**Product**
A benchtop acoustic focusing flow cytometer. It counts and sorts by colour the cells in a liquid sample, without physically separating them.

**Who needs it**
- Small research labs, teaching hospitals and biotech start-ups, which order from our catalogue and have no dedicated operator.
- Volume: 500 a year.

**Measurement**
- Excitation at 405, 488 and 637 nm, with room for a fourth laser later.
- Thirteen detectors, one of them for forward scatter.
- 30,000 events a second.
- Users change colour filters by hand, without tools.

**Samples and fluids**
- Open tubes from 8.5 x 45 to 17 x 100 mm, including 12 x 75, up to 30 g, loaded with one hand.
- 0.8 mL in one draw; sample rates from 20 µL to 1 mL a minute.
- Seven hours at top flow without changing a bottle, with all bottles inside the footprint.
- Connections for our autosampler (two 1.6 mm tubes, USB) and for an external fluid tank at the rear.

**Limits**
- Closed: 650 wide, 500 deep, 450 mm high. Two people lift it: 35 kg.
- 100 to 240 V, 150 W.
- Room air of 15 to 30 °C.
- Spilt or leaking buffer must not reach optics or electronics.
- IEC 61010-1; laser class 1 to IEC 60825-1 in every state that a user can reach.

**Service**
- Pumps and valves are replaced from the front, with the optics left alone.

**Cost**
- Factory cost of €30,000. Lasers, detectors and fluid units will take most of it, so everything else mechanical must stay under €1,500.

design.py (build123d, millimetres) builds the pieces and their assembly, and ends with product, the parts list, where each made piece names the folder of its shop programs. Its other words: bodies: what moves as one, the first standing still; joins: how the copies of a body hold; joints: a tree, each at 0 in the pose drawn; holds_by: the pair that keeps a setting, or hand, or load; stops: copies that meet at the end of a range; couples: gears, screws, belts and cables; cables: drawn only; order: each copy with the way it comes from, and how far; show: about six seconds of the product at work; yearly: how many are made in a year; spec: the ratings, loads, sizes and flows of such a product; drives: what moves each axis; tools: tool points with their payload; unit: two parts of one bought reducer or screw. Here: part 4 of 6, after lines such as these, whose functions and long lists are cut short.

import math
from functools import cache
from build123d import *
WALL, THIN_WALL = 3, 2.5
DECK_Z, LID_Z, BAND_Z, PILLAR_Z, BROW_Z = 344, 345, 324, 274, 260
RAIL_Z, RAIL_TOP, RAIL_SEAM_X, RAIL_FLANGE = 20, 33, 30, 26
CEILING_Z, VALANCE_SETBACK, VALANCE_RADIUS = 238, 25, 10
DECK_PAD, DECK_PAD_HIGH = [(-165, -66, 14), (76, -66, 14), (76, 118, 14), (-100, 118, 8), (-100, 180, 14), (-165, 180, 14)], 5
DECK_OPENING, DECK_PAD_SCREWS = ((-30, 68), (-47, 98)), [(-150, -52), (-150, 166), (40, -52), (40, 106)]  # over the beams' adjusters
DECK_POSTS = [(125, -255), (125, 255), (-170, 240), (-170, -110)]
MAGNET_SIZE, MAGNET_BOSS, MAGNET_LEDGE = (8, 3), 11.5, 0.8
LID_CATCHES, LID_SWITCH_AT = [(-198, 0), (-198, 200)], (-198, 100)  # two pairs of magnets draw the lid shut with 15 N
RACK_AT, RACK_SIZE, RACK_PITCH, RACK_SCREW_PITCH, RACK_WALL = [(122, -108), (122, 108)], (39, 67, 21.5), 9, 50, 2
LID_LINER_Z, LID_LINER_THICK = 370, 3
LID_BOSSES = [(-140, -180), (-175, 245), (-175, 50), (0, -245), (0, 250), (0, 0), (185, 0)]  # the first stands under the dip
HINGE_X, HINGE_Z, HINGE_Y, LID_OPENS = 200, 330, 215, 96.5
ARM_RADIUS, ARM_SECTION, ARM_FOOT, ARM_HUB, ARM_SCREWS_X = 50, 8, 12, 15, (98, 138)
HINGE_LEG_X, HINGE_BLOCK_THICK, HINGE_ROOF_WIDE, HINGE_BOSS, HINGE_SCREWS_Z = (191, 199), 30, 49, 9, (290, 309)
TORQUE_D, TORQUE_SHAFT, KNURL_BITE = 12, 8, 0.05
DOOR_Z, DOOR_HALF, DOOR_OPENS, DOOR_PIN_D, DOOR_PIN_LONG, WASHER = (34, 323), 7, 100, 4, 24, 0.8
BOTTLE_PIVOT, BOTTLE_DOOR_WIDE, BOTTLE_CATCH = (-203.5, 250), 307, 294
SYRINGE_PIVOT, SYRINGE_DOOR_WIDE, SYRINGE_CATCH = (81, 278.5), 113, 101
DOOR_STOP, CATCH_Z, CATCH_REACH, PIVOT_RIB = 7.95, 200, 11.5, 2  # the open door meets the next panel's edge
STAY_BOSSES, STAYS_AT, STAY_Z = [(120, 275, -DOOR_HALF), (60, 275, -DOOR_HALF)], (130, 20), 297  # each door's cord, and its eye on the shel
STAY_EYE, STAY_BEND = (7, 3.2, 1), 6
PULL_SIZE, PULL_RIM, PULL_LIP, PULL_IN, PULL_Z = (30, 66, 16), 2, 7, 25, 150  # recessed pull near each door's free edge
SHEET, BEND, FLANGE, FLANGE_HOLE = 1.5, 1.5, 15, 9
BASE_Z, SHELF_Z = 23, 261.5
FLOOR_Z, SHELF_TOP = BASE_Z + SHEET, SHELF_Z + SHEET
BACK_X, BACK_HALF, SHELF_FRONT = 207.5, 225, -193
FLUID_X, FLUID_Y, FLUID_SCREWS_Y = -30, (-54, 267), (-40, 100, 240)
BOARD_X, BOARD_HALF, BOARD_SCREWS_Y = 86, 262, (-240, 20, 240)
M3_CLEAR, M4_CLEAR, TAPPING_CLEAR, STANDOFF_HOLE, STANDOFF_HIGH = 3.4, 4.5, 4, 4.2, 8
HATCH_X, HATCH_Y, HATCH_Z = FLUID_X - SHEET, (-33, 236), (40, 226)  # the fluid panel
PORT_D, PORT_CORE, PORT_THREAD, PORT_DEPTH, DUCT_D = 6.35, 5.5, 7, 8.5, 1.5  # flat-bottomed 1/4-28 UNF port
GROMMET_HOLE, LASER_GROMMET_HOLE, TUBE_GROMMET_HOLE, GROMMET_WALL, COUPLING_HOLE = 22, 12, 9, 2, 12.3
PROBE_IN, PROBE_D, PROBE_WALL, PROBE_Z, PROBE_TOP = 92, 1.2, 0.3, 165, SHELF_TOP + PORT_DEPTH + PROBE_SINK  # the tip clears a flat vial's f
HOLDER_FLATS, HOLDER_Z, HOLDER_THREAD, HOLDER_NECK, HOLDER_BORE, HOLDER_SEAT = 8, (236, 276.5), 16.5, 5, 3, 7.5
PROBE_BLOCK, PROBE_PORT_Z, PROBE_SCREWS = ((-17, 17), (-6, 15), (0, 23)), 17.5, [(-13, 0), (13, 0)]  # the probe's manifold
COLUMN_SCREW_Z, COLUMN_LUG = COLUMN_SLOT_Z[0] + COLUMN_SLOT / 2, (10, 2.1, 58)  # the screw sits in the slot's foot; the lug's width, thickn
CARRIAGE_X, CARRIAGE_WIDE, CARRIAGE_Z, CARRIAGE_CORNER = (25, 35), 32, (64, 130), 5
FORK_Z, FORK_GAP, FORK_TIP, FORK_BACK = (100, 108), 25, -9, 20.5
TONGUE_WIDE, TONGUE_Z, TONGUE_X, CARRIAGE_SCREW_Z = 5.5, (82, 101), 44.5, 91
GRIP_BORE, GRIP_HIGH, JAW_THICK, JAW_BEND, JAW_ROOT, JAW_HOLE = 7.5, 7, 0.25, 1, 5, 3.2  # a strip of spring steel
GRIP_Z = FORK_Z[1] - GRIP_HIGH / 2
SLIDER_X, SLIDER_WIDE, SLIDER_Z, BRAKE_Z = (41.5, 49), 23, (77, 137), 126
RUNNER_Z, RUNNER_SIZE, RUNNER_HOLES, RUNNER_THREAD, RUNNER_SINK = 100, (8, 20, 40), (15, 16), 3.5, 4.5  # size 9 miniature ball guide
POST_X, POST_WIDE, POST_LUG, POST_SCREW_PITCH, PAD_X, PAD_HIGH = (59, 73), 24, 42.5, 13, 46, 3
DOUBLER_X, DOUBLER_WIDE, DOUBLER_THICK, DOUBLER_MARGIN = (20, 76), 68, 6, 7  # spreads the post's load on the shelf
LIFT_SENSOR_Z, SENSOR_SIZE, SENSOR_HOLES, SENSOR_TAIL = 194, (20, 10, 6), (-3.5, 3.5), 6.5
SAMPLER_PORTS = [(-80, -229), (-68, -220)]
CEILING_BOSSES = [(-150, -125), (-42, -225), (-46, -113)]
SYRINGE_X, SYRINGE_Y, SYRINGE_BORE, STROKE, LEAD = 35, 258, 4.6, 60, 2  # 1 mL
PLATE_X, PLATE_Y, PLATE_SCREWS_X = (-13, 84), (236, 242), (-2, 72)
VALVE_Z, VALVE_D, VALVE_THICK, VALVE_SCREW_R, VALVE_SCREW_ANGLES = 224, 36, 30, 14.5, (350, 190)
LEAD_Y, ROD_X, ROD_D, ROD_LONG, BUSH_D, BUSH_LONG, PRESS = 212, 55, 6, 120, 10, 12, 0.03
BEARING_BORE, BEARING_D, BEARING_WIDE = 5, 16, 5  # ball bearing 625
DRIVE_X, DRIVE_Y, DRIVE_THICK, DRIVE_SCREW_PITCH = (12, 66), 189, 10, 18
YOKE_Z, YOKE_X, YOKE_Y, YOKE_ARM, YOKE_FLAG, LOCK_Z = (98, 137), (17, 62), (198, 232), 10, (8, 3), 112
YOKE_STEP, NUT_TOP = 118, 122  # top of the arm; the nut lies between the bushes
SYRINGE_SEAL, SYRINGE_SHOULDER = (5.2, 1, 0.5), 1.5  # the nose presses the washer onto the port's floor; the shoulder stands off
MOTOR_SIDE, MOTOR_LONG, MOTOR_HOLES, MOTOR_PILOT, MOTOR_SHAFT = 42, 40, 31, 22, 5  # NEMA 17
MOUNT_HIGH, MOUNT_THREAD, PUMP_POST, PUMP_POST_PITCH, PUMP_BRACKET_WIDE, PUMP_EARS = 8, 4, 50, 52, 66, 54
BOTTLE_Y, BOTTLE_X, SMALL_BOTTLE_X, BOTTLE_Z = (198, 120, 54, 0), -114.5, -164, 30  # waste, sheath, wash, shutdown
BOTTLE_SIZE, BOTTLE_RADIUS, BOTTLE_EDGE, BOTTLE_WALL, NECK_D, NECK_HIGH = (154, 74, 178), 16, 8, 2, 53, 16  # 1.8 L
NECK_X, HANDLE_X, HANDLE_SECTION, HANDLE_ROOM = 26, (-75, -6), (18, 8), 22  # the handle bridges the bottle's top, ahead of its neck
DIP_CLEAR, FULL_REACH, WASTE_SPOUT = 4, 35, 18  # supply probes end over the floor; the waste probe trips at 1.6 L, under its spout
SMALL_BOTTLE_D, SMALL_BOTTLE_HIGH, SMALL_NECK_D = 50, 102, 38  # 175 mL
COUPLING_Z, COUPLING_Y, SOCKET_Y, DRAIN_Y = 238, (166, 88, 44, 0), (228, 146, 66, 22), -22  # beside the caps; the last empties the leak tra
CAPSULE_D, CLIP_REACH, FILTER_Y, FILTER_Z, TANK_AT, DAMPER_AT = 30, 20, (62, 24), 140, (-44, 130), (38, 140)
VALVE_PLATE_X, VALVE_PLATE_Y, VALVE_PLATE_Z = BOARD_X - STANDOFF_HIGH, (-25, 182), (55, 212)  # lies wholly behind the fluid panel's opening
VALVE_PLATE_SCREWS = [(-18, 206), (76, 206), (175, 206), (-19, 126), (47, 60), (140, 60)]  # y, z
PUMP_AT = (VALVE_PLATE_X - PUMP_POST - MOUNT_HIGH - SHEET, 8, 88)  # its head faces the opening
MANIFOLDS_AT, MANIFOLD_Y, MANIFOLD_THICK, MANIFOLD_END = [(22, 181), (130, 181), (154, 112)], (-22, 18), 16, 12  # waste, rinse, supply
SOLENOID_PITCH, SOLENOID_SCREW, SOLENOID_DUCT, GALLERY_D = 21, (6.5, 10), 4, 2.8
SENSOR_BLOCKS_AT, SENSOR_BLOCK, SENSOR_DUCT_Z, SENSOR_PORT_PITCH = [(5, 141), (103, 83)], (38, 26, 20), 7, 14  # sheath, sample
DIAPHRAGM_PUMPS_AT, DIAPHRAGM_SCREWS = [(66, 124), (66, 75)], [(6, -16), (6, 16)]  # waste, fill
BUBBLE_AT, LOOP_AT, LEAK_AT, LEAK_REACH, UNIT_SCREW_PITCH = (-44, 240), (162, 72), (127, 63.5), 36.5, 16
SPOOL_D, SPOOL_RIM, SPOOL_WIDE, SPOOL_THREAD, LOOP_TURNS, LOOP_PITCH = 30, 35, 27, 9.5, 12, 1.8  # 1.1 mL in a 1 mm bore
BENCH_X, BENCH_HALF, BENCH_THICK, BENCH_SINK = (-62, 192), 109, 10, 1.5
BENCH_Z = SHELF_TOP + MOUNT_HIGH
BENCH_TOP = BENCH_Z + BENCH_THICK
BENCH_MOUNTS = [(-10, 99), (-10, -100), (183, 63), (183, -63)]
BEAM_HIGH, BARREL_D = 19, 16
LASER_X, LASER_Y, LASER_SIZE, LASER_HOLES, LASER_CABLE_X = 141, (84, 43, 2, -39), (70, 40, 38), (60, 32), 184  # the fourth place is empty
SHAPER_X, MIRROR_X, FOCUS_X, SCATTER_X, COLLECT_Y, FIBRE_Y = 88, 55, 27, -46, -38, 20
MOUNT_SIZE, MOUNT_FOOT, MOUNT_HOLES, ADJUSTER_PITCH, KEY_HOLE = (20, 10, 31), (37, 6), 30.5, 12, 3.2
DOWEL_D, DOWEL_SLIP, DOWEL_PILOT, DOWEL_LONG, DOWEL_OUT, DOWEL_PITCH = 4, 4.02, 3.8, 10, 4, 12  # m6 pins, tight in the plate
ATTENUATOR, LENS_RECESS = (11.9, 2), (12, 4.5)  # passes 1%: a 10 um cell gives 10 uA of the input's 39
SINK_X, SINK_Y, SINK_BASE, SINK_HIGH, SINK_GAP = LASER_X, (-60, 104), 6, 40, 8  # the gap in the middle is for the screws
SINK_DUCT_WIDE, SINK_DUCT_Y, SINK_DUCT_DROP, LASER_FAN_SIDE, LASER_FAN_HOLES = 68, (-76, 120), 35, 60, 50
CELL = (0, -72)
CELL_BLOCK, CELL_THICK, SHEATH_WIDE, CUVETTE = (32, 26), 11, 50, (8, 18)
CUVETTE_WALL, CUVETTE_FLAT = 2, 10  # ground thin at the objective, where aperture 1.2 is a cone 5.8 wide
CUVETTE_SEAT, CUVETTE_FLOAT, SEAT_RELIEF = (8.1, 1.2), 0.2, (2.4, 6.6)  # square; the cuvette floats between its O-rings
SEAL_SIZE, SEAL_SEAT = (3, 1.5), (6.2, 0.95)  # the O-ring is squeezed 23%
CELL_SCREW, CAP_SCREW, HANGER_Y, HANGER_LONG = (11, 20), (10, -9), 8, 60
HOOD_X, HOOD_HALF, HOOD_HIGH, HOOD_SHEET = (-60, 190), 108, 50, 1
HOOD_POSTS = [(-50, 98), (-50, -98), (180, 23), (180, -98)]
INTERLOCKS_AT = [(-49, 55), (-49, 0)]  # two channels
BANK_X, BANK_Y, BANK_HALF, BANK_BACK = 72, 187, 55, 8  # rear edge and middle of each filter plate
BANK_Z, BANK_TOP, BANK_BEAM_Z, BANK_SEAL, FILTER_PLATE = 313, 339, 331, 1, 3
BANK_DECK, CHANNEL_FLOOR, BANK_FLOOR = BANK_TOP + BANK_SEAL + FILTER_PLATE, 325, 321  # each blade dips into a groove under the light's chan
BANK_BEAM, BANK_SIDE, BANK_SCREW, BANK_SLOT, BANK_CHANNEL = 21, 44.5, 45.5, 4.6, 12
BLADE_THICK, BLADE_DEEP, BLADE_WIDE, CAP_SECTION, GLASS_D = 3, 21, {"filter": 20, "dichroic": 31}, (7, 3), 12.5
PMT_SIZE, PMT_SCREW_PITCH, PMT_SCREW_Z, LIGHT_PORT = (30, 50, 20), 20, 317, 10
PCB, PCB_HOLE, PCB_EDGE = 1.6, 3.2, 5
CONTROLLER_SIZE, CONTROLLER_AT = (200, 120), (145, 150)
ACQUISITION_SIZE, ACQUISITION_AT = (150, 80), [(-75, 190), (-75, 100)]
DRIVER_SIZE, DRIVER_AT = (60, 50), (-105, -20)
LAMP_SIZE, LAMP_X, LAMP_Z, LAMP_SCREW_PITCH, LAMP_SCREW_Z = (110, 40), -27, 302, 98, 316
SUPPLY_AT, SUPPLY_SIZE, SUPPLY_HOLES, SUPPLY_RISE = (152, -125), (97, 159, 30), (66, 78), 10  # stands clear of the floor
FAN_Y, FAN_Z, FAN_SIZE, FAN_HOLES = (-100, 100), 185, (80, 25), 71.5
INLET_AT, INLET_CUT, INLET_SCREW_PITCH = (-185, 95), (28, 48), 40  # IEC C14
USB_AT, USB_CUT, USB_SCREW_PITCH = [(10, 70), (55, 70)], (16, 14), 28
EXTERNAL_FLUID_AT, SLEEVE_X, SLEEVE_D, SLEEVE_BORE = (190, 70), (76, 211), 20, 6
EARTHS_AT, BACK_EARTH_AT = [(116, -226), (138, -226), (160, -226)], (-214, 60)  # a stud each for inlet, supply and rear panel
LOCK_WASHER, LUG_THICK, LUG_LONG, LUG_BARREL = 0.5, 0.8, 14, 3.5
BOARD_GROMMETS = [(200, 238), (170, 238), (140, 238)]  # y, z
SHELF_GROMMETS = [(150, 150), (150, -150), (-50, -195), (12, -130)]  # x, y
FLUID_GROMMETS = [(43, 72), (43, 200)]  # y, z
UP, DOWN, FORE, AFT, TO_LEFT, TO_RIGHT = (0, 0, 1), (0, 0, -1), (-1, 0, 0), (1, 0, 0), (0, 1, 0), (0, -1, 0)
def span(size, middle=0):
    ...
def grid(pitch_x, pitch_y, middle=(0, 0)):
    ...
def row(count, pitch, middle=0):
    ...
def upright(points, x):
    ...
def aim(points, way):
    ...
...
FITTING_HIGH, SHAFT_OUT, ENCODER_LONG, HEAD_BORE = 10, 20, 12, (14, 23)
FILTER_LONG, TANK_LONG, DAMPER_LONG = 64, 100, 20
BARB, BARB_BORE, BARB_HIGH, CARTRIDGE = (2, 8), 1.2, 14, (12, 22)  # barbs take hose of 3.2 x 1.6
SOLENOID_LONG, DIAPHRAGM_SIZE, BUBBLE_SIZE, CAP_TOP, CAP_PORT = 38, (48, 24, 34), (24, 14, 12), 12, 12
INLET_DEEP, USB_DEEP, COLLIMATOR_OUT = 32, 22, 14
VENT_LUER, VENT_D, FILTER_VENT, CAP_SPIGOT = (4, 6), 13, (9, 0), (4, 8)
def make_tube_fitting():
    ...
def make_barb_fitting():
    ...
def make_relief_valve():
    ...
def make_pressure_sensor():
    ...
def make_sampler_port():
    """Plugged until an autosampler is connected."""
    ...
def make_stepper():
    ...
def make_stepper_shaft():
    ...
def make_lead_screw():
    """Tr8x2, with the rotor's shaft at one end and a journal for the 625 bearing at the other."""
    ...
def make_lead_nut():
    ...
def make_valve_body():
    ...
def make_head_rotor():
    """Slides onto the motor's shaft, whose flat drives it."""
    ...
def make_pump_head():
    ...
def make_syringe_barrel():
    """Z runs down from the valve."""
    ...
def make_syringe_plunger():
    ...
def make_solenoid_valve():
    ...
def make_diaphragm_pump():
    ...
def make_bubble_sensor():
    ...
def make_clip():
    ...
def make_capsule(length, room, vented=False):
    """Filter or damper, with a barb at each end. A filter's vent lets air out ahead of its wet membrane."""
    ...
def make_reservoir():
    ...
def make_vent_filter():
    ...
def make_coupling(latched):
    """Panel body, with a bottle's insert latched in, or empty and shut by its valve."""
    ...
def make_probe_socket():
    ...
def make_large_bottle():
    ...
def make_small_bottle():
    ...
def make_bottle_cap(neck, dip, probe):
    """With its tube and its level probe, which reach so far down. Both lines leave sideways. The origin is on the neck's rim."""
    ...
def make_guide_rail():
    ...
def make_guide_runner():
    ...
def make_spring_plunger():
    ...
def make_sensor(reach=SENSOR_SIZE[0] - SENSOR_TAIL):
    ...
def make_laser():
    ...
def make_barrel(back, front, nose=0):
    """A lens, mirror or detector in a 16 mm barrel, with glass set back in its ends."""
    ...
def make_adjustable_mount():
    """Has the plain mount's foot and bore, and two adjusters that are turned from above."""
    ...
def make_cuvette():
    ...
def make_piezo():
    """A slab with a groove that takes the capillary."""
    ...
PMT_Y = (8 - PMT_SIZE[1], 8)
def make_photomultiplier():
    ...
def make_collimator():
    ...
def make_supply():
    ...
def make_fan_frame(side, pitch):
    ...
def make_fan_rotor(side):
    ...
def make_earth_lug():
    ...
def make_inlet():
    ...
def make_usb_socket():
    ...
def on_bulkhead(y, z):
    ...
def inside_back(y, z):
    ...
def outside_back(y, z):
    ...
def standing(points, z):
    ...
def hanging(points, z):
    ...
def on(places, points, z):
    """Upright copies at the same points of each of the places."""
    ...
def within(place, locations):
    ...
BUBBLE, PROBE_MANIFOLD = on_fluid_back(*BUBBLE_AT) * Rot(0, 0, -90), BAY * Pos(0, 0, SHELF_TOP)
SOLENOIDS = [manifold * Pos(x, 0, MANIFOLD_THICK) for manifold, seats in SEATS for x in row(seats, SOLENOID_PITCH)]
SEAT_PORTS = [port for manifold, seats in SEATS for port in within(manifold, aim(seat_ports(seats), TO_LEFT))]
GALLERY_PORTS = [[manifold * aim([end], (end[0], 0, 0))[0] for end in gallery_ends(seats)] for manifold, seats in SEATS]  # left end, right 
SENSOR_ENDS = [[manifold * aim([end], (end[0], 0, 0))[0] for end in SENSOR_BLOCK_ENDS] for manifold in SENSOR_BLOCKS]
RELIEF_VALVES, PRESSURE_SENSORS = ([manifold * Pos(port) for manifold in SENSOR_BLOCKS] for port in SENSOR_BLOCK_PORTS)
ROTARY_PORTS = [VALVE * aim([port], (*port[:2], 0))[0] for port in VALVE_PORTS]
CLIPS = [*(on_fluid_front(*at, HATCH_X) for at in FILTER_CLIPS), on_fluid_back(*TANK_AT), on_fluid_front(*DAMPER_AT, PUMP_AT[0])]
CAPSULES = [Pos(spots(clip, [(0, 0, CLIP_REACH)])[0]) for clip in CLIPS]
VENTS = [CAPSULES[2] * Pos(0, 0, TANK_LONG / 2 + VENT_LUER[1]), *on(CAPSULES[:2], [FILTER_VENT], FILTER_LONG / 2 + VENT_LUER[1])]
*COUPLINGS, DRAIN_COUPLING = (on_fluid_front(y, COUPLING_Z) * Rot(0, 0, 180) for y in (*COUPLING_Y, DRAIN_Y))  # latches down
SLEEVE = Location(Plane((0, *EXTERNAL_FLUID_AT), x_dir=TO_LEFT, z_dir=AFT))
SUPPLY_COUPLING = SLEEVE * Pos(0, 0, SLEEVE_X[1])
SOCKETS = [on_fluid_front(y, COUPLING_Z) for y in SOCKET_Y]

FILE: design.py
BOTTLES = [Pos(x, y, BOTTLE_Z) for x, y in zip((BOTTLE_X, BOTTLE_X, SMALL_BOTTLE_X, SMALL_BOTTLE_X), BOTTLE_Y)]
CAPS = on(BOTTLES[:2], [(NECK_X, 0)], BOTTLE_SIZE[2] + NECK_HIGH) + on(BOTTLES[2:], [(0, 0)], SMALL_BOTTLE_HIGH + NECK_HIGH)
LARGE_DIP, SMALL_DIP = (high + NECK_HIGH - BOTTLE_WALL - DIP_CLEAR for high in (BOTTLE_SIZE[2], SMALL_BOTTLE_HIGH))
BEHIND_SHEET = Pos(0, 0, -SHEET) * Rot(180, 0, 0)
VALVE_MOTOR = VALVE * Pos(0, 0, PLATE_Y[0] - PLATE_Y[1]) * Rot(0, 0, 180)
LEAD_MOTOR = Pos(*LEAD_AXIS, YOKE_Z[1] + DRIVE_THICK) * Rot(180, 0, 0)
SYRINGE = Pos(SYRINGE_X, SYRINGE_Y, VALVE_Z - VALVE_D / 2) * Rot(180, 0, 0)
PUMP_HEAD = Location(Plane(PUMP_AT, x_dir=TO_LEFT, z_dir=FORE))  # barbs down
PUMP_MOTOR = PUMP_HEAD * Pos(0, 0, -SHEET) * Rot(0, 0, 180)
LEAD_BEARING = Pos(*LEAD_AXIS, LOWER_BRACKET_Z + DRIVE_THICK - BEARING_WIDE)
SAMPLE_MANIFOLD, WASTE_CAP = ON_CELL * Pos(0, 0, -HANGER_LONG - CELL_THICK), ON_CELL * Pos(0, 0, CAP_Z)
CELL_PORT = Pos(-CELL_BLOCK[0] / 2, 0, CELL_THICK / 2) * Rot(0, -90, 0)
LASERS = [Pos(LASER_X, y, BENCH_TOP) for y in LASER_Y[:FITTED]]
CONTROLLER, ACQUISITION = on_bulkhead(*CONTROLLER_AT), [on_bulkhead(*at) for at in ACQUISITION_AT]
DRIVER = Pos(*DRIVER_AT, SHELF_Z + STANDOFF_HIGH)
LAMPS = BAY * Location(Plane((LAMP_X + PCB, 0, LAMP_Z), x_dir=TO_RIGHT, z_dir=FORE))
FANS, USB_SOCKETS, INLET = [inside_back(y, FAN_Z) for y in FAN_Y], [inside_back(*at) for at in USB_AT], outside_back(*INLET_AT)
SUPPLY, LASER_FAN = Pos(*SUPPLY_AT, FLOOR_Z + SUPPLY_RISE), hanging([SINK_MIDDLE], SINK_DUCT_Z)[0]
SCATTER_LONG, SEAL_DEEP = 16, CUVETTE_SEAT[1] + (SEAL_SEAT[1] - CUVETTE_FLOAT) / 2
HINGES = [Location(Plane((HINGE_X, side * (HINGE_BLOCK_Y - HINGE_BLOCK_THICK / 2), HINGE_Z), z_dir=(0, side, 0))) for side in (-1, 1)]
RACKS = [Pos(*at, DECK_Z) for at in RACK_AT]
HINGE_BLOCKS = [Pos(0, side * HINGE_BLOCK_Y) for side in (-1, 1)]
DOORS = [BOTTLE_DOOR, SYRINGE_DOOR]
PULLS = [door * Pos(wide - PULL_IN, PULL_Z, DOOR_HALF) for door, wide in zip(DOORS, (BOTTLE_DOOR_WIDE, SYRINGE_DOOR_WIDE))]
STAY_EYES = [door * Pos(*boss) * Rot(180, 0, 0) for door, boss in zip(DOORS, STAY_BOSSES)] + STAY_ANCHORS
EARTHS = [*(Pos(*at, BASE_Z) * Rot(0, 0, -90) for at in EARTHS_AT), Location(Plane((BACK_X + SHEET, *BACK_EARTH_AT), x_dir=DOWN, z_dir=FORE))]

# Violet and red share the left bank, blue has the right one; the yellow path stays blank.
PATHS = {"violet": ("left", 1), "red": ("left", -1), "blue": ("right", -1), "yellow": ("right", 1)}
BLANKS = {"violet": ["spare"], "red": ["spare", 2], "blue": ["spare"], "yellow": ["first", "spare", "end", 0, 1, 2]}
HOLDERS = [(kind, label not in BLANKS[laser], BANKS[name] * Pos(x, y, BANK_DECK) * Rot(0, 0, angle))
           for laser, (name, side) in PATHS.items() for kind, label, x, y, angle in bank_slots(name, side)]
HOLDERS += [("filter", False, place) for place in on(RACKS, [(0, y) for y in row(3, RACK_PITCH)], RACK_SIZE[2])]
HOLDERS.sort(key=lambda entry: (entry[0], not entry[1]))
GLAZED_DICHROICS, GLAZED_FILTERS = ([place for kind, glazed, place in HOLDERS if glazed and kind == wanted] for wanted in ("dichroic", "filter"))
DETECTOR_PORTS = [(label not in BLANKS[laser], BANKS[name] * port) for laser, (name, side) in PATHS.items()
                  for label, port in zip([*range(len(bank_rows(name, side))), "end"], bank_ports(name, side))]
DETECTORS = [port for used, port in DETECTOR_PORTS if used]
*FIBRE_INLETS, SPARE_INLET = aim([spots(BANKS[name], [(BANK_BACK, side * BANK_BEAM, BANK_BEAM_Z)])[0] for name, side in PATHS.values()], AFT)

# Small parts that come in sets: name of the set, its piece, and each copy's place.
B5, B6, B8, B10, B25 = (f"Button screw M3x{length}" for length in (5, 6, 8, 10, 25))
M4X10, M4X16, M4X30, M4X35 = (f"Button screw M4x{length}" for length in (10, 16, 30, 35))
C6, C8, C12, C16, C18, C20, C25, C35 = (f"Cap screw M3x{length}" for length in (6, 8, 12, 16, 18, 20, 25, 35))
T9, T13, T25 = "Tapping screw 2.9x9.5", "Tapping screw 3.5x13", "Tapping screw 3.5x25"
FLANGED = {**dict(zip(("Side wall-1", "Side wall-2", "Side wall-3"), SIDE_WALL_HOLES)),
           "Fluid bulkhead-1": FLUID_HOLES, "Board bulkhead-1": BOARD_HOLES}
CLINCHED = {wall: standing(points, FLOOR_Z + SHEET) + hanging(points, SHELF_Z - SHEET) for wall, points in FLANGED.items()} | {
    "Base-1": standing(LINER_SCREWS + FRONT_RAIL_SCREWS, FLOOR_Z) + aim(upright(BACK_HOLES[::2], BACK_X - SHEET), FORE),
    "Shelf-1": hanging(SHELF_NUTS, SHELF_Z) + standing(SINK_DUCT_POSTS, SHELF_TOP) + aim(upright(BACK_HOLES[1::2], BACK_X - SHEET), FORE) + SPLASH_NUTS,
    "Valve plate-1": aim(upright(VALVE_PLATE_NUTS, VALVE_PLATE_X + SHEET), AFT),
    "Rear panel-1": aim(upright(INLET_HOLES, BACK_X), FORE),
    "Pump bracket-1": within(PUMP_HEAD * BEHIND_SHEET, standing([(x, 0) for x in span(PUMP_EARS)], 0))}
CLINCHED["Fluid bulkhead-1"] += aim(upright(HATCH_HOLES, FLUID_X + SHEET), AFT)
SETS = {
    **{f"nuts of {sheet}": ("Clinch nut M3", places) for sheet, places in CLINCHED.items()},
    "frame to base": (B6, hanging(FRAME_HOLES, BASE_Z)),
    "frame to shelf": (B6, standing(FRAME_HOLES, SHELF_TOP)),
    "syringe plate to base": (B8, hanging(PLATE_HOLES, BASE_Z)),
    "syringe plate to shelf": (B8, standing(PLATE_HOLES, SHELF_TOP)),
    "supply": (B6, hanging(grid(*SUPPLY_HOLES, SUPPLY_AT), BASE_Z)),
    "rear boards": (B6, aim(upright(REAR_BOARD_HOLES, BOARD_X + STANDOFF_HIGH + PCB), AFT)),
    "driver board": (B6, on([DRIVER], board_holes(DRIVER_SIZE), PCB)),
    "rear panel": (B6, aim(upright(BACK_HOLES, BACK_X + SHEET), AFT)),
    "usb": (B6, aim(upright(USB_HOLES, BACK_X + SHEET), AFT)),
    "inlet": (B6, aim(upright(INLET_HOLES, BACK_X + SHEET + 2), AFT)),
    "fans": (M4X35, aim(upright(FAN_SCREWS, BACK_X + SHEET), AFT)),
    "fan nuts": ("Lock nut", aim(upright(FAN_SCREWS, BACK_X - FAN_SIZE[1]), FORE)),
    "hinges": (M4X16, aim(upright(HINGE_HOLES, HINGE_LEG_X[1]), AFT)),
    "hinge brackets": (M4X10, hanging(HINGE_FOOT_HOLES, SHELF_Z)),
    "fluid panel": (B6, aim(upright(HATCH_HOLES, HATCH_X), FORE)),
    "valve plate": (B6, aim(upright(VALVE_PLATE_SCREWS, VALVE_PLATE_X), FORE)),
    "manifolds": (C20, on(MANIFOLDS, MANIFOLD_HOLES, MANIFOLD_THICK)),
    "sensor manifolds": (C25, on(SENSOR_BLOCKS, SENSOR_BLOCK_HOLES, SENSOR_BLOCK[2])),
    "diaphragm pumps": (C8, on(DIAPHRAGM_PUMPS, DIAPHRAGM_SCREWS, 3)),
    "leak sensor": (B10, on([LEAK_SENSOR], SENSOR_SCREWS, SENSOR_SIZE[2])),
    "spool": (B10, [SPOOL * BEHIND_SHEET]),
    "bulkhead units": (B6, aim(upright([*BUBBLE_HOLES, TANK_AT], FLUID_X), FORE)),
    "damper clip": (B6, [CLIPS[3] * BEHIND_SHEET]),
    "filter clips": (B6, aim(upright(FILTER_CLIPS, FLUID_X), AFT)),
    "solenoids": (C12, on(SOLENOIDS, [SOLENOID_SCREW, (-SOLENOID_SCREW[0], -SOLENOID_SCREW[1])], 6)),
    "pump motor": (B6, on([PUMP_HEAD], MOTOR_GRID, 0)),
    "pump head": (C8, on([PUMP_HEAD], [(x, 0) for x in span(PUMP_EARS)], 4)),
    "pump bracket": (B5, aim(upright(PUMP_MOUNTS, PUMP_AT[0]), FORE)),

    "lead motor": (B10, hanging(LEAD_MOTOR_SCREWS, YOKE_Z[1] + 4)),
    "lead nut": (B25, hanging(NUT_SCREWS, YOKE_Z[0])),
    "drive brackets": (C12, aim(DRIVE_SCREWS, TO_LEFT)),
    "valve motor": (B10, on([VALVE], MOTOR_GRID, 0)),
    "valve": (C35, on([VALVE], VALVE_HOLES, VALVE_THICK)),
    "home sensor": (B10, on([HOME_SENSOR], SENSOR_SCREWS, SENSOR_SIZE[2])),
    "lift sensor": (B10, on([BAY * LIFT_SENSOR], SENSOR_SCREWS, SENSOR_SIZE[2])),
    "lid switch": (B10, on([LID_SWITCH], SENSOR_SCREWS, SENSOR_SIZE[2])),
    "interlocks": (C12, on(INTERLOCKS, SENSOR_SCREWS, SENSOR_SIZE[2])),
    "heat sink": (C12, hanging(SINK_SCREWS, BENCH_Z - SINK_BASE)),
    "sink duct": (B6, hanging(SINK_DUCT_POSTS, SINK_DUCT_Z)),
    "laser fan": (M4X30, hanging(LASER_FAN_SCREWS, SINK_DUCT_Z - FAN_SIZE[1])),
    "guide rail": (C18, within(BAY, aim([(POST_X[1], 0, z) for z in GUIDE_SCREWS_Z], AFT))),
    "slider": (C6, within(BAY, aim(upright(RUNNER_SCREWS, SLIDER_X[0] + RUNNER_SINK), FORE))),
    "carriage": (C20, within(BAY, aim([(CARRIAGE_X[0] + 3.5, 0, CARRIAGE_SCREW_Z)], FORE))),
    "fork lining": (B8, within(BAY, aim([(FORK_BACK - JAW_THICK, 0, GRIP_Z)], FORE))),
    "post": (M4X16, on([BAY], POST_HOLES, SHELF_TOP + DOUBLER_THICK)),
    "lifter plate": (M4X10, on([BAY], DOUBLER_HOLES, SHELF_TOP + DOUBLER_THICK)),
    "probe manifold": (B8, within(BAY, hanging(PROBE_SCREWS, SHELF_Z))),
    "column": (B8, within(BAY, aim([(POST_LUG - COLUMN_LUG[1], 0, COLUMN_SCREW_Z)], FORE))),
    "lasers": (C12, on(LASERS, grid(*LASER_HOLES), 6)),
    "mounts": (C12, on(MOUNTS, MOUNT_SCREWS, MOUNT_FOOT[1])),
    "barrels": ("Set screw", on(MOUNTS, [(0, 0)], MOUNT_SIZE[2])),
    "flow cell": (C18, on([ON_CELL], CELL_SCREWS, CELL_THICK)),
    "waste cap": (C35, on([WASTE_CAP], CAP_SCREWS, CELL_THICK)),
    "sample manifold": (C16, within(SAMPLE_MANIFOLD, hanging(HANGERS, 0))),
    "optical plate": (C12, standing(BENCH_MOUNTS, BENCH_TOP - BENCH_SINK)),
    "hood": (B6, standing(HOOD_POSTS, BENCH_TOP + HOOD_HIGH + HOOD_SHEET)),
    "banks": (C35, standing(BANK_POSTS, BANK_DECK)),
    "detectors": (C25, on(DETECTORS, PMT_SCREWS, PMT_SIZE[2])),
    "liner": (B8, hanging(LINER_SCREWS, RAIL_Z - SHEET)),
    "front rail": (B8, hanging(FRONT_RAIL_SCREWS, RAIL_Z)),
    "panels": (T13, hanging(SIDE_PANEL_SCREWS + LEFT_FRONT_SCREWS + LEFT_REAR_SCREWS, RAIL_Z)),
    "ceiling": (T13, standing(CEILING_BOSSES, SHELF_TOP)),
    "lamp board": (T9, within(LAMPS, hanging(LAMP_HOLES, 0))),
    "racks": (T13, hanging(RACK_HOLES, DECK_Z - WALL)),
    "deck": (B8, standing(DECK_POSTS, DECK_Z - WALL)),
    "deck cover": (T13, standing(DECK_PAD_SCREWS, DECK_Z + DECK_PAD_HIGH)),
    "lid liner": (T13, hanging(LID_BOSSES, LID_LINER_Z)),
    "hinge arms": (T25, hanging(ARM_HOLES, LID_LINER_Z - ARM_FOOT)),
    "stays on doors": (T9, on(STAY_EYES[:2], [(0, 0)], STAY_EYE[2])),
    "stays on shelf": (B6, on(STAY_EYES[2:], [(0, 0)], STAY_EYE[2])),
    "foot nuts": ("Clinch nut M4", standing(FEET, FLOOR_Z)),
    "lifter nuts": ("Clinch nut M4", within(BAY, hanging(DOUBLER_HOLES, SHELF_Z))),
    "duct nuts": ("Clinch nut M4", standing(LASER_FAN_SCREWS, SINK_DUCT_Z + SHEET)),
    "dowels": ("Dowel", on(MOUNTS, MOUNT_DOWELS, DOWEL_OUT - DOWEL_LONG) + on([ON_CELL], CELL_DOWELS, DOWEL_OUT - DOWEL_LONG)),
    "cap sleeves": ("Spacer sleeve", on([ON_CELL], CAP_SCREWS, CELL_THICK)),
    "rear standoffs": ("Board standoff", aim(upright(REAR_BOARD_HOLES, BOARD_X), AFT)),
    "driver standoffs": ("Board standoff", standing(board_holes(DRIVER_SIZE, DRIVER_AT), SHELF_Z)),
    "plate standoffs": ("Board standoff", aim(upright(VALVE_PLATE_SCREWS, BOARD_X + SHEET), FORE)),
    "supply spacers": ("Spacer 10", within(SUPPLY, hanging(grid(*SUPPLY_HOLES), 0))),
    "duct spacers": ("Spacer 35", hanging(SINK_DUCT_POSTS, SHELF_Z)),
    "bank spacers": ("Spacer 50", standing(BANK_POSTS, SHELF_TOP)),
    "hood spacers": ("Spacer 50", standing(HOOD_POSTS, BENCH_TOP)),
    "hangers": ("Spacer 60", within(ON_CELL, hanging(HANGERS, 0))),
    "deck spacers": ("Spacer 75", standing(DECK_POSTS, SHELF_TOP)),
    "pump posts": (f"Spacer {PUMP_POST}", aim(upright(PUMP_MOUNTS, VALVE_PLATE_X), FORE)),
    "pump rubbers": ("Rubber mount", aim(upright(PUMP_MOUNTS, VALVE_PLATE_X - PUMP_POST), FORE)),
    "bench rubbers": ("Rubber mount", standing(BENCH_MOUNTS, SHELF_TOP)),
    "shelf grommets": ("Grommet", standing(SHELF_GROMMETS, SHELF_Z)),
    "board grommets": ("Grommet", aim(upright(BOARD_GROMMETS, BOARD_X), AFT)),
    "fluid grommets": ("Grommet", aim(upright(FLUID_GROMMETS, HATCH_X), AFT)),
    "laser grommets": ("Laser grommet", standing([(LASER_CABLE_X, y) for y in LASER_Y], SHELF_Z)),
    "tube grommets": ("Tube grommet", aim(TUBE_WAYS, TO_RIGHT)),
    "manifold fittings": ("Tube fitting", [*SEAT_PORTS[1:3], GALLERY_PORTS[1][1], SENSOR_ENDS[0][1], *SENSOR_ENDS[1]]),
    "manifold barbs": ("Barb fitting", [SEAT_PORTS[0], *SEAT_PORTS[3:], *GALLERY_PORTS[0], GALLERY_PORTS[1][0], GALLERY_PORTS[2][1], SENSOR_ENDS[0][0]]),
    "valve fittings": ("Tube fitting", ROTARY_PORTS[:5]),
    "valve barb": ("Barb fitting", ROTARY_PORTS[5:6]),
    "probe fitting": ("Tube fitting", within(PROBE_MANIFOLD, aim([PROBE_PORT], TO_LEFT))),
    "cell fittings": ("Tube fitting", [place * CELL_PORT for place in (ON_CELL, WASTE_CAP, SAMPLE_MANIFOLD)]),
    "sample fitting": ("Tube fitting", [SAMPLE_MANIFOLD * Rot(0, 0, 180) * CELL_PORT]),
    "coupling nuts": ("Nut M12", [place * BEHIND_SHEET for place in (*COUPLINGS, DRAIN_COUPLING)]),
    "sleeve nut": ("Nut M12", aim(upright([EXTERNAL_FLUID_AT], BOARD_X), FORE)),
    "socket nuts": ("Nut M8", [place * BEHIND_SHEET for place in SOCKETS]),
    "port nuts": ("Nut M6", standing(SAMPLER_PORTS, CEILING_Z + WALL)),
    "lower pins": ("Door pin", standing(PIVOTS, BASE_Z)),
    "upper pins": ("Door pin", hanging(PIVOTS, DECK_Z - WALL)),
    "lifter pads": ("Stop pad", [BAY * Pos(PAD_X, 0, LUG_Z[0]) * Rot(180, 0, 0), BAY * Pos(PAD_X, 0, LUG_Z[1])]),
    "syringe pad": ("Stop pad", hanging([(YOKE_X[0] + 5, LEAD_Y)], LOWER_BRACKET_Z + DRIVE_THICK)),
    "door magnets": ("Magnet", [BOTTLE_DOOR * Pos(BOTTLE_CATCH, CATCH_Z, -CATCH_REACH), SYRINGE_DOOR * Pos(SYRINGE_CATCH, CATCH_Z, -CATCH_REACH)]),
    "hood magnets": ("Magnet", aim([(HOOD_X[0] + HOOD_SHEET, y + 10, BENCH_TOP + 6) for _, y in INTERLOCKS_AT], AFT)),
    "lid magnets": ("Magnet", hanging(LID_MAGNETS, LID_Z + MAGNET_SIZE[1])),
    "deck magnets": ("Magnet", standing(LID_CATCHES, DECK_Z - MAGNET_SIZE[1])),
    "plugs": ("Blanking plug", [port for used, port in DETECTOR_PORTS if not used] + [SPARE_INLET]),
}


def each(piece, shape):
    """All copies of a piece that comes in sets."""
    return [place * shape for name, places in SETS.values() if name == piece for place in places]


def copies(places, shape):
    return [place * shape for place in places]


if __name__ == "__main__":
    assembly = Compound(children=[
        make_base(),  # Base-1
        make_shelf(),  # Shelf-1
        *copies(SIDE_WALLS, make_side_wall()),  # Side wall
        make_fluid_bulkhead(),  # Fluid bulkhead-1
        make_fluid_panel(),  # Fluid panel-1
        make_valve_plate(),  # Valve plate-1
        make_leak_tray(),  # Leak tray-1
        make_syringe_tray(),  # Syringe tray-1
        make_board_bulkhead(),  # Board bulkhead-1
        SLEEVE * make_supply_sleeve(),  # Supply sleeve-1
        make_rear_panel(),  # Rear panel-1
        make_tray_bracket(),  # Tray bracket-1
        *copies(standing(FEET, 0), make_foot()),  # Foot
        make_lid(),  # Lid-1
        make_lid_liner(),  # Lid liner-1
        make_surround(),  # Surround-1
        make_deck_cover(),  # Deck cover-1
        make_bay_liner(),  # Bay liner-1
        make_side_panel(),  # Side panel-1
        make_left_front_panel(),  # Left front panel-1
        make_left_rear_panel(),  # Left rear panel-1
        make_right_rail(),  # Right rail-1
        make_left_rail(),  # Left rail-1
        BOTTLE_DOOR * make_bottle_door(),  # Bottle door-1
        BOTTLE_DOOR * make_level_pane(),  # Level pane-1
        SYRINGE_DOOR * make_syringe_door(),  # Syringe door-1
        *copies(PULLS, make_door_pull()),  # Door pull
        *copies(standing(PIVOTS, DOOR_Z[0] - WASHER), make_sleeve(9, 4.3, 0, WASHER)),  # Door washer
        *copies(STAY_EYES, make_sleeve(*STAY_EYE[:2], 0, STAY_EYE[2])),  # Stay eye
        make_bezel(),  # Bezel-1
        make_status_window(),  # Status window-1
        make_guard(),  # Guard-1
        make_bay_ceiling(),  # Bay ceiling-1
        make_drip_tray(),  # Drip tray-1
        *copies(RACKS, make_spare_rack()),  # Spare rack
        *copies([Pos(HINGE_X, side * HINGE_Y, HINGE_Z) for side in (-1, 1)], make_hinge_arm()),  # Hinge arm
        *copies(HINGE_BLOCKS, make_hinge_block()),  # Hinge block
        *copies(HINGE_BLOCKS, make_hinge_bracket()),  # Hinge bracket
        *copies(HINGES, make_sleeve(TORQUE_D, TORQUE_SHAFT - PRESS, 0, HINGE_BLOCK_THICK)),  # Torque housing
        *copies(HINGES, make_sleeve(TORQUE_SHAFT, 0, 1, HINGE_BLOCK_THICK + 1 + ARM_SECTION)),  # Torque shaft
        BAY * make_column(),  # Column-1
        BAY * make_lifter_post(),  # Lifter post-1
        BAY * make_lifter_plate(),  # Lifter plate-1
        BAY * make_guide_rail(),  # Guide rail-1
        BAY * make_guide_runner(),  # Guide runner-1
        BAY * make_lifter_slider(),  # Lifter slider-1
        BAY * aim([(SLIDER_X[0], 0, BRAKE_Z)], FORE)[0] * make_spring_plunger(),  # Spring plunger-1
        BAY * make_lifter_carriage(),  # Lifter carriage-1
        BAY * make_fork_lining(),  # Fork lining-1
        BAY * make_tube_rest(),  # Tube rest-1
        BAY * make_probe(),  # Probe-1
        BAY * make_probe_holder(),  # Probe holder-1
        BAY * make_sleeve(HOLDER_NECK, PROBE_D - PRESS, HOLDER_Z[1], PROBE_TOP),  # Ferrule-1
        PROBE_MANIFOLD * make_probe_manifold(),  # Probe manifold-1
        *copies(standing(SAMPLER_PORTS[:1], CEILING_Z), make_sampler_port()),  # Sampler port
        *copies(standing(SAMPLER_PORTS[1:], CEILING_Z), make_sampler_port()),  # Sampler return port
        BAY * LIFT_SENSOR * make_sensor(),  # Lift sensor-1
        HOME_SENSOR * make_sensor(),  # Home sensor-1
        LID_SWITCH * make_sensor(),  # Lid switch-1
        make_syringe_plate(),  # Syringe plate-1
        Pos(0, 0, LOWER_BRACKET_Z) * make_bearing_bracket(),  # Bearing bracket-1
        Pos(0, 0, YOKE_Z[1]) * make_motor_bracket(),  # Motor bracket-1
        make_plunger_yoke(),  # Plunger yoke-1
        *copies([Pos(*ROD_AXIS, z) for z in (YOKE_Z[0], YOKE_Z[1] - BUSH_LONG)], make_sleeve(BUSH_D + PRESS, ROD_D + 0.04, 0, BUSH_LONG)),  # Guide bush
        Pos(*ROD_AXIS, YOKE_Z[1] + DRIVE_THICK) * make_sleeve(ROD_D, 0, -ROD_LONG, 0),  # Guide rod-1
        LEAD_MOTOR * make_stepper(),  # Syringe motor-1
        LEAD_MOTOR * make_lead_screw(),  # Lead screw-1
        Pos(*LEAD_AXIS, NUT_TOP) * make_lead_nut(),  # Lead nut-1
        LEAD_BEARING * make_sleeve(8.5, BEARING_BORE, 0, BEARING_WIDE),  # Bearing inner ring-1
        LEAD_BEARING * make_sleeve(BEARING_D, 9, 0, BEARING_WIDE),  # Bearing outer ring-1
        *copies([VALVE_MOTOR, PUMP_MOTOR], make_stepper()),  # Stepper
        *copies([VALVE_MOTOR, PUMP_MOTOR], make_stepper_shaft()),  # Stepper shaft
        VALVE * make_valve_body(),  # Valve body-1
        VALVE * Rot(0, 0, 180) * make_head_rotor(),  # Valve rotor-1
        SYRINGE * make_syringe_barrel(),  # Syringe barrel-1
        SYRINGE * make_syringe_plunger(),  # Syringe plunger-1
        SYRINGE * make_sleeve(*SYRINGE_SEAL[:2], -PORT_DEPTH, SYRINGE_SEAL[2] - PORT_DEPTH),  # Syringe seal-1
        aim([(SYRINGE_X, SYRINGE_Y + EYE / 2, LOCK_Z)], TO_LEFT)[0] * make_thumb_screw(),  # Lock screw-1
        make_pump_bracket(),  # Pump bracket-1
        PUMP_HEAD * make_pump_head(),  # Pump head-1
        PUMP_HEAD * Rot(0, 0, 180) * make_head_rotor(),  # Pump rotor-1
        *copies(MANIFOLDS[:2], make_valve_manifold()),  # Valve manifold
        MANIFOLDS[2] * make_supply_manifold(),  # Supply manifold-1
        *copies(SOLENOIDS, make_solenoid_valve()),  # Solenoid valve
        *copies(SENSOR_BLOCKS, make_sensor_manifold()),  # Sensor manifold
        *copies(RELIEF_VALVES, make_relief_valve()),  # Relief valve
        *copies(PRESSURE_SENSORS, make_pressure_sensor()),  # Pressure sensor
        DIAPHRAGM_PUMPS[0] * make_diaphragm_pump(),  # Waste pump-1
        DIAPHRAGM_PUMPS[1] * make_diaphragm_pump(),  # Fill pump-1
        LEAK_SENSOR * make_sensor(LEAK_REACH),  # Leak sensor-1
        BUBBLE * make_bubble_sensor(),  # Bubble sensor-1
        SPOOL * make_loop_spool(),  # Loop spool-1
        *copies(CLIPS, make_clip()),  # Clip
        *copies(CAPSULES[:2], make_capsule(FILTER_LONG, (CAPSULE_D - 5, FILTER_LONG - 5), vented=True)),  # Sheath filter
        CAPSULES[2] * make_reservoir(),  # Reservoir-1
        *copies(VENTS, make_vent_filter()),  # Vent filter
        CAPSULES[3] * make_capsule(DAMPER_LONG, (20, 6)),  # Pulse damper-1
        *copies(COUPLINGS, make_coupling(True)),  # Coupling
        SUPPLY_COUPLING * make_coupling(False),  # Supply coupling-1
        DRAIN_COUPLING * make_coupling(False),  # Drain coupling-1
        *copies(SOCKETS, make_probe_socket()),  # Level socket
        make_bottle_pan(),  # Bottle pan-1
        *copies(BOTTLES[:2], make_large_bottle()),  # Large bottle
        *copies(BOTTLES[2:], make_small_bottle()),  # Small bottle
        CAPS[0] * make_bottle_cap(NECK_D, WASTE_SPOUT, FULL_REACH),  # Waste bottle cap-1

        CAPS[1] * make_bottle_cap(NECK_D, LARGE_DIP, LARGE_DIP),  # Large cap-1
        *copies(CAPS[2:], make_bottle_cap(SMALL_NECK_D, SMALL_DIP, SMALL_DIP)),  # Small cap
        make_optical_plate(),  # Optical plate-1
        Pos(SINK_X, 0, BENCH_Z) * make_heat_sink(),  # Heat sink-1
        make_sink_duct(),  # Sink duct-1
        LASER_FAN * make_fan_frame(LASER_FAN_SIDE, LASER_FAN_HOLES),  # Laser fan frame-1
        LASER_FAN * make_fan_rotor(LASER_FAN_SIDE),  # Laser fan rotor-1
        *copies(LASERS[:1], make_laser()),  # Red laser
        *copies(LASERS[1:2], make_laser()),  # Blue laser
        *copies(LASERS[2:], make_laser()),  # Violet laser
        *copies(PLAIN_MOUNTS, make_optic_mount()),  # Optic mount
        *copies(ADJUSTABLE[:FITTED], make_adjustable_mount()),  # Mirror mount
        FIBRE_HEAD * make_adjustable_mount(),  # Fibre positioner-1
        *copies(SHAPERS[:FITTED], make_barrel(-17, 12)),  # Beam shaper
        *copies([*MIRRORS[:FITTED], FOLD], make_barrel(-2.5, 2.5)),  # Mirror cell
        FOCUS * make_barrel(-8, 9),  # Focus lens-1
        SCATTER * make_barrel(*span(SCATTER_LONG)),  # Scatter detector-1
        SCATTER * Pos(0, SCATTER_LONG / 2, BEAM_HIGH) * Rot(-90, 0, 0) * make_beam_stop(),  # Beam stop-1
        SCATTER * Pos(0, SCATTER_LONG / 2 - LENS_RECESS[1], BEAM_HIGH) * Rot(-90, 0, 0) * make_sleeve(ATTENUATOR[0], 0, 0, ATTENUATOR[1]),  # Attenuator-1
        COLLECTOR * make_barrel(-14, 11, COLLECT_Y - CELL[1] - CUVETTE_WALL - 11),  # Collection lens-1
        FIBRE_HEAD * make_barrel(-10, 12),  # Fibre head-1
        ON_CELL * make_sheath_manifold(),  # Sheath manifold-1
        ON_CELL * Pos(0, 0, CELL_THICK - CUVETTE_SEAT[1] + CUVETTE_FLOAT) * make_cuvette(),  # Cuvette-1
        *copies([ON_CELL * Pos(0, 0, CELL_THICK - SEAL_DEEP), WASTE_CAP * Pos(0, 0, SEAL_DEEP)], make_o_ring()),  # Cuvette seal
        WASTE_CAP * make_waste_cap(),  # Waste cap-1
        SAMPLE_MANIFOLD * make_sample_manifold(),  # Sample manifold-1
        SAMPLE_MANIFOLD * Pos(0, 0, CELL_THICK / 2 + 1) * make_capillary(),  # Capillary-1
        ON_CELL * Pos(0, 0, -HANGER_LONG / 2 - 8) * make_piezo(),  # Piezo element-1
        make_laser_hood(),  # Laser hood-1
        *copies(INTERLOCKS, make_sensor()),  # Interlock switch
        BANKS["left"] * make_left_detector_block(),  # Left detector block-1
        BANKS["right"] * make_right_detector_block(),  # Right detector block-1
        BANKS["left"] * make_left_light_seal(),  # Left light seal-1
        BANKS["right"] * make_right_light_seal(),  # Right light seal-1
        BANKS["left"] * make_left_filter_plate(),  # Left filter plate-1
        BANKS["right"] * make_right_filter_plate(),  # Right filter plate-1
        *copies([place for kind, _, place in HOLDERS if kind == "dichroic"], make_dichroic_holder()),  # Dichroic holder
        *copies([place for kind, _, place in HOLDERS if kind == "filter"], make_filter_holder()),  # Filter holder
        *copies(GLAZED_DICHROICS, make_dichroic_glass()),  # Dichroic glass
        *copies([place * aim([GLASS_AT], TO_RIGHT)[0] for place in GLAZED_FILTERS], make_sleeve(GLASS_D, 0, 0, GLASS_THICK)),  # Filter glass
        *copies(DETECTORS, make_photomultiplier()),  # Photomultiplier
        *copies(FIBRE_INLETS, make_collimator()),  # Collimator
        SUPPLY * make_supply(),  # Power supply-1
        INLET * make_inlet(),  # Mains inlet-1
        *copies(EARTHS, make_sleeve(4, 0, 0, 12)),  # Earth stud
        *copies(on(EARTHS, [(0, 0)], SHEET), make_sleeve(8, 4.3, 0, LOCK_WASHER)),  # Lock washer
        *copies(on(EARTHS, [(0, 0)], SHEET + LOCK_WASHER), make_earth_lug()),  # Earth lug
        *copies(on(EARTHS, [(0, 0)], SHEET + LOCK_WASHER + LUG_THICK), make_nut(4, 7, 3.2)),  # Earth nut
        *copies(USB_SOCKETS, make_usb_socket()),  # USB socket
        *copies(FANS, make_fan_frame(FAN_SIZE[0], FAN_HOLES)),  # Fan frame
        *copies(FANS, make_fan_rotor(FAN_SIZE[0])),  # Fan rotor
        CONTROLLER * make_controller_board(),  # Controller board-1
        *copies(ACQUISITION, make_acquisition_board()),  # Acquisition board
        DRIVER * make_capillary_driver(),  # Capillary driver-1
        LAMPS * make_lamp_board(),  # Lamp board-1
        *each(B5, make_button_screw(3, 5)),  # Button screw M3x5
        *each(B6, make_button_screw(3, 6)),  # Button screw M3x6
        *each(B8, make_button_screw(3, 8)),  # Button screw M3x8
        *each(B10, make_button_screw(3, 10)),  # Button screw M3x10
        *each(B25, make_button_screw(3, 25)),  # Button screw M3x25
        *each(M4X10, make_button_screw(4, 10)),  # Button screw M4x10
        *each(M4X16, make_button_screw(4, 16)),  # Button screw M4x16
        *each(M4X30, make_button_screw(4, 30)),  # Button screw M4x30
        *each(M4X35, make_button_screw(4, 35)),  # Button screw M4x35
        *each(C6, make_cap_screw(6)),  # Cap screw M3x6
        *each(C8, make_cap_screw(8)),  # Cap screw M3x8
        *each(C12, make_cap_screw(12)),  # Cap screw M3x12
        *each(C16, make_cap_screw(16)),  # Cap screw M3x16
        *each(C18, make_cap_screw(18)),  # Cap screw M3x18
        *each(C20, make_cap_screw(20)),  # Cap screw M3x20
        *each(C25, make_cap_screw(25)),  # Cap screw M3x25
        *each(C35, make_cap_screw(35)),  # Cap screw M3x35
        *each(T9, make_tapping_screw(2.9, 9.5)),  # Tapping screw 2.9x9.5
        *each(T13, make_tapping_screw(3.5, 13)),  # Tapping screw 3.5x13
        *each(T25, make_tapping_screw(3.5, 25)),  # Tapping screw 3.5x25
        *each("Set screw", make_set_screw()),  # Set screw
        *each("Clinch nut M3", make_clinch_nut(3)),  # Clinch nut M3
        *each("Clinch nut M4", make_clinch_nut(4)),  # Clinch nut M4
        *each("Lock nut", make_lock_nut()),  # Lock nut
        *each("Spacer sleeve", make_sleeve(6, 3.2, 0, CAP_Z - CELL_THICK)),  # Spacer sleeve
        *each("Board standoff", make_sleeve(STANDOFF_HOLE, 3, 0, STANDOFF_HIGH)),  # Board standoff
        *each("Dowel", make_sleeve(DOWEL_D, 0, 0, DOWEL_LONG)),  # Dowel
        *each("Spacer 10", make_spacer(10)),  # Spacer 10
        *each("Spacer 35", make_spacer(35)),  # Spacer 35
        *each("Spacer 50", make_spacer(50)),  # Spacer 50
        *each("Spacer 60", make_spacer(60)),  # Spacer 60
        *each("Spacer 75", make_spacer(75)),  # Spacer 75
        *each("Rubber mount", make_rubber_mount()),  # Rubber mount
        *each("Grommet", make_grommet(GROMMET_HOLE)),  # Grommet
        *each("Laser grommet", make_grommet(LASER_GROMMET_HOLE)),  # Laser grommet
        *each("Tube grommet", make_grommet(TUBE_GROMMET_HOLE, PLATE_Y[1] - PLATE_Y[0])),  # Tube grommet
        *each("Tube fitting", make_tube_fitting()),  # Tube fitting
        *each("Barb fitting", make_barb_fitting()),  # Barb fitting
        *each("Nut M12", make_nut(12, 18, 6)),  # Nut M12
        *each("Nut M8", make_nut(8, 13, 4)),  # Nut M8
        *each("Nut M6", make_nut(6, 10, 3)),  # Nut M6
        *each("Door pin", make_sleeve(DOOR_PIN_D, 0, 0, DOOR_PIN_LONG)),  # Door pin
        *each("Stop pad", make_pad()),  # Stop pad
        *each("Magnet", make_sleeve(MAGNET_SIZE[0], 0, 0, MAGNET_SIZE[1])),  # Magnet
        *each("Blanking plug", make_blanking_plug()),  # Blanking plug
    ])


# ================================================================ cables, fibres and tubes
TUBE_D, HOSE_D, HOSE_TURN = 1.6, 3.2, 11  # tubes end in flangeless fittings; hoses, of 1.6 bore, go on barbs under ear clips


def lead(d, finish, *corners, bend=None):
    """Straight runs between corners, with round bends."""
    points = [Vector(corner) for corner in corners]
    points = [point for point, after in zip(points, [*points[1:], None]) if after is None or (after - point).length > 0.01]
    ways, runs = zip(*[((b - a).normalized(), (b - a).length) for a, b in zip(points, points[1:])])
    reach = [0, *((bend or 3.3 * d) * math.tan(math.radians(a.get_angle(b)) / 2) for a, b in zip(ways, ways[1:])), 0]
    through = [(points[0], ways[0])]
    for k in range(1, len(points) - 1):
        room = min(1, *(0.98 * runs[j] / (reach[j] + reach[j + 1] + 1e-6) for j in (k - 1, k))) * reach[k]
        through += [(points[k] - ways[k - 1] * room, ways[k - 1]), (points[k] + ways[k] * room, ways[k])] * (room > 0.05)
    through.append((points[-1], ways[-1]))
    return {"d": d, "finish": finish, "through": [["chassis", [round(v, 2) for v in point], [round(v, 3) for v in way]] for point, way in through]}


def out_of(place, point, way, length):
    """A lead's end on a part, and the corner at which it turns away."""
    return [tuple(p) for p in spots(place, [point, Vector(point) + Vector(way) * length])]


def run(start, *moves):
    """Corners that follow a start; each move names the coordinates that change."""
    corners = list(start)
    for move in moves:
        corners.append(tuple(move.get(axis, old) for axis, old in zip("xyz", corners[-1])))
    return corners


def into(corners, end):
    return [*corners, *end[::-1]]


def bundle(centre, k):
    """The place of the k-th lead in a grommet."""
    ring, count = (5.8, 10) if k < 10 else (2, 3)
    return centre[0] + ring * math.cos(k * math.tau / count), centre[1] + ring * math.sin(k * math.tau / count)


def plug(name, length=20):
    return out_of(CONTROLLER, (*CONTROLLER_PLUGS[name], PCB), UP, length)


def fitting(port, length=8):
    return out_of(port, (0, 0, FITTING_HIGH), UP, length)


def hose_tail(port, length=HOSE_TURN):
    return out_of(port, (0, 0, BARB_HIGH), UP, length)


def barb(k, end, length=HOSE_TURN, at=(0, 0)):
    """Top (1) or bottom (-1) of a filter, the reservoir or the damper."""
    return out_of(CAPSULES[k], (*at, end * ((FILTER_LONG, FILTER_LONG, TANK_LONG, DAMPER_LONG)[k] / 2 + BARB[1])), (0, 0, end), length)


def spout(place, root, length=HOSE_TURN):
    return out_of(place, Vector(root) + Vector(TO_LEFT) * BARB[1], TO_LEFT, length)


def wire(*corners, d=2, finish="grey rubber"):
    return lead(d, finish, *corners)


def strands(count, corners):
    """Single wires that lie side by side."""
    return [wire(*[Vector(corner) + Vector(1, 1, 1) * shift for corner in corners], d=1.1, finish=f"{colour} rubber")
            for shift, colour in zip(row(count, 0.8), ("red", "black", "white"))]


def tube(*corners, bend=None):
    return lead(TUBE_D, "white plastic", *corners, bend=bend)


def hose(*corners):
    return lead(HOSE_D, "#d8d2b8 plastic", *corners)


def through_bulkhead(name, start, grommet, k, **lane):
    """From the wet bay to a plug of the controller."""
    y, z = bundle(BOARD_GROMMETS[grommet], k)
    end = plug(name)
    return into(run(start, {"y": y, "z": z, **lane}, {"x": end[1][0]}, {"z": SINK_DUCT_Z - 8}), end)


def through_shelf(start, grommet, k, end, *moves):
    """From the optics deck down to a board."""
    x, y = bundle(SHELF_GROMMETS[grommet], k)
    return into(run(start, {"x": x, "y": y}, {"z": UNDER_SHELF}, *moves), end)


def motor_leads(name, place, grommet, k, *moves):
    winding = out_of(place, (MOTOR_SIDE / 2 + 5, 0, 5 - MOTOR_LONG), AFT, 11)
    encoder = out_of(place, (20, 0, -MOTOR_LONG - 6), AFT, 17)
    return [wire(*through_bulkhead(f"{name} motor", run(winding, *moves), grommet, k), d=2.5),
            wire(*through_bulkhead(f"{name} encoder", run(encoder, *moves), grommet, k + 1))]


def from_deck(start, k, z):
    """Down from the optics deck into the wet bay."""
    x, y = bundle(SHELF_GROMMETS[3], k)
    return run(start, {"x": x, "y": y}, {"z": z})


def from_valve(port, way, shift, y, swing=-8):
    """From a port of the rotary valve through the syringe plate."""
    x, _, z = TUBE_WAYS[way]
    return run(fitting(ROTARY_PORTS[port], 6 + max(0, swing)), {"x": x + shift, "y": SYRINGE_Y + swing, "z": z}, {"y": y})


def from_ceiling(start, k):
    """Up from the hollow over the sample bay."""
    x, y = bundle(SHELF_GROMMETS[2], k)
    return run(start, {"x": x, "y": y}, {"z": OVER_SHELF})


OVER_SHELF, UNDER_SHELF, WET_X, BANK_LANE_X, BOTTLE_LANE_X, REAR_LANE_X = SHELF_TOP + 12, SHELF_Z - 15, 18, -72, -78, 196
TERMINALS = [out_of(SUPPLY, (x, 7 - SUPPLY_SIZE[1] / 2, 16), UP, 24) for x in row(5, 12)[::-1]]  # live, neutral, earth, 0 V, 24 V
INLET_TABS = [out_of(INLET, (x, y, -INLET_DEEP), DOWN, 12) for x, y in ((-7, 12), (7, 12), (0, -14))]
INLET_LUG, SUPPLY_LUG, BOND_LUG, PANEL_LUG = (out_of(stud, (LUG_LONG, 0, SHEET + LOCK_WASHER + LUG_BARREL / 2), AFT, 7) for stud in EARTHS)
ACQUISITION_INPUTS = [[out_of(board, (*ACQUISITION_PLUGS[k], PCB), UP, 22 + 12 * low) for k in range(8)][::-1]
                      for low, board in enumerate(ACQUISITION)]
DETECTOR_ENDS = [[out_of(port, (0, PMT_Y[0], PMT_SIZE[2] / 2), TO_RIGHT, 14) for port in DETECTORS if port.position.Y * side > 0] for side in (1, -1)]
CAP_ENDS = [[out_of(cap, (-CAP_SPIGOT[1], y, CAP_TOP - 4), FORE, 4) for y in span(CAP_PORT)] for cap in CAPS]
LOOP_RADIUS, LOOP_CORNERS = SPOOL_D / 2 + 0.9, [(-1, -1), (-1, 1), (1, 1), (1, -1)] * LOOP_TURNS
SPOOL_TURNS = [tuple(p) for p in spots(SPOOL, [(x * LOOP_RADIUS, y * LOOP_RADIUS, 1.5 + k * LOOP_PITCH / 4)
                                               for k, (x, y) in enumerate(LOOP_CORNERS)])]
BUBBLE_WAY = spots(BUBBLE, [(0, y, 8) for y in span(BUBBLE_SIZE[1] + 14)])
FIBRE_BEND, FIBRE_SWING = 30, 32


def supply_cables():
    cables = []
    for tab, terminal, colour in zip(INLET_TABS, TERMINALS, ("brown rubber", "blue rubber")):
        cables.append(wire(*into(run(tab, {"x": terminal[1][0], "y": terminal[1][1] - 14}), terminal), finish=colour))
    cables.append(wire(*into(run(INLET_TABS[2], {"x": INLET_LUG[1][0], "y": INLET_LUG[1][1]}), INLET_LUG), finish="green rubber"))
    cables.append(wire(*into(run(TERMINALS[2], {"x": SUPPLY_LUG[1][0], "y": SUPPLY_LUG[1][1]}), SUPPLY_LUG), finish="green rubber"))
    cables.append(wire(*into(run(BOND_LUG, {"z": 56}, {"x": 180, "y": PANEL_LUG[1][1]}, {"z": PANEL_LUG[1][2]}), PANEL_LUG), finish="green rubber"))
    x, y = CONTROLLER_PLUGS["supply"]
    for terminal, dx, colour in zip(TERMINALS[3:], (2, -2), ("black rubber", "red rubber")):
        cables.append(wire(*into(run(terminal, {"y": 10}), out_of(CONTROLLER, (x + dx, y, PCB), UP, 30)), finish=colour))
    return cables


def rear_bay_cables():
    cables = []
    for socket, name in zip(USB_SOCKETS, ("computer", "sampler")):
        cables.append(wire(*into(out_of(socket, (0, 0, USB_DEEP), UP, 25), plug(name, 40)), d=4, finish="black rubber"))
    for card, name in zip(ACQUISITION, ("upper acquisition", "lower acquisition")):
        cables.append(wire(*into(out_of(card, (*ACQUISITION_PLUGS["link"], PCB), UP, 24), plug(name, 24)), d=3.5))
    for fan, side, name in zip((*FANS, LASER_FAN), (FAN_SIZE[0], FAN_SIZE[0], LASER_FAN_SIDE), FAN_NAMES):
        cables += strands(2, into(out_of(fan, (0, 1 - side / 2, FAN_SIZE[1]), UP, 25), plug(name, 45)))
    return cables


def bottle_loop(cap, side, end):
    """A service loop, so that the bottle comes out onto the bench with its lines on. Lifted over the pan's rim, it stays 10 under the shelf."""
    y, z, front = cap[0][1] - side * CAP_PORT / 2, cap[0][2], SHELF_FRONT + 6
    if z < COUPLING_Z - NECK_D:
        return into(run(cap, {"x": front}, {"y": end[0][1], "z": COUPLING_Z}), end)
    return into(run(cap, {"x": cap[1][0] - 12, "y": y + side * 14}, {"x": front, "z": z - 14}, {"y": y + side * (NECK_D / 2 + 5.5), "z": COUPLING_Z},
                    {"x": BOTTLE_LANE_X}), end)
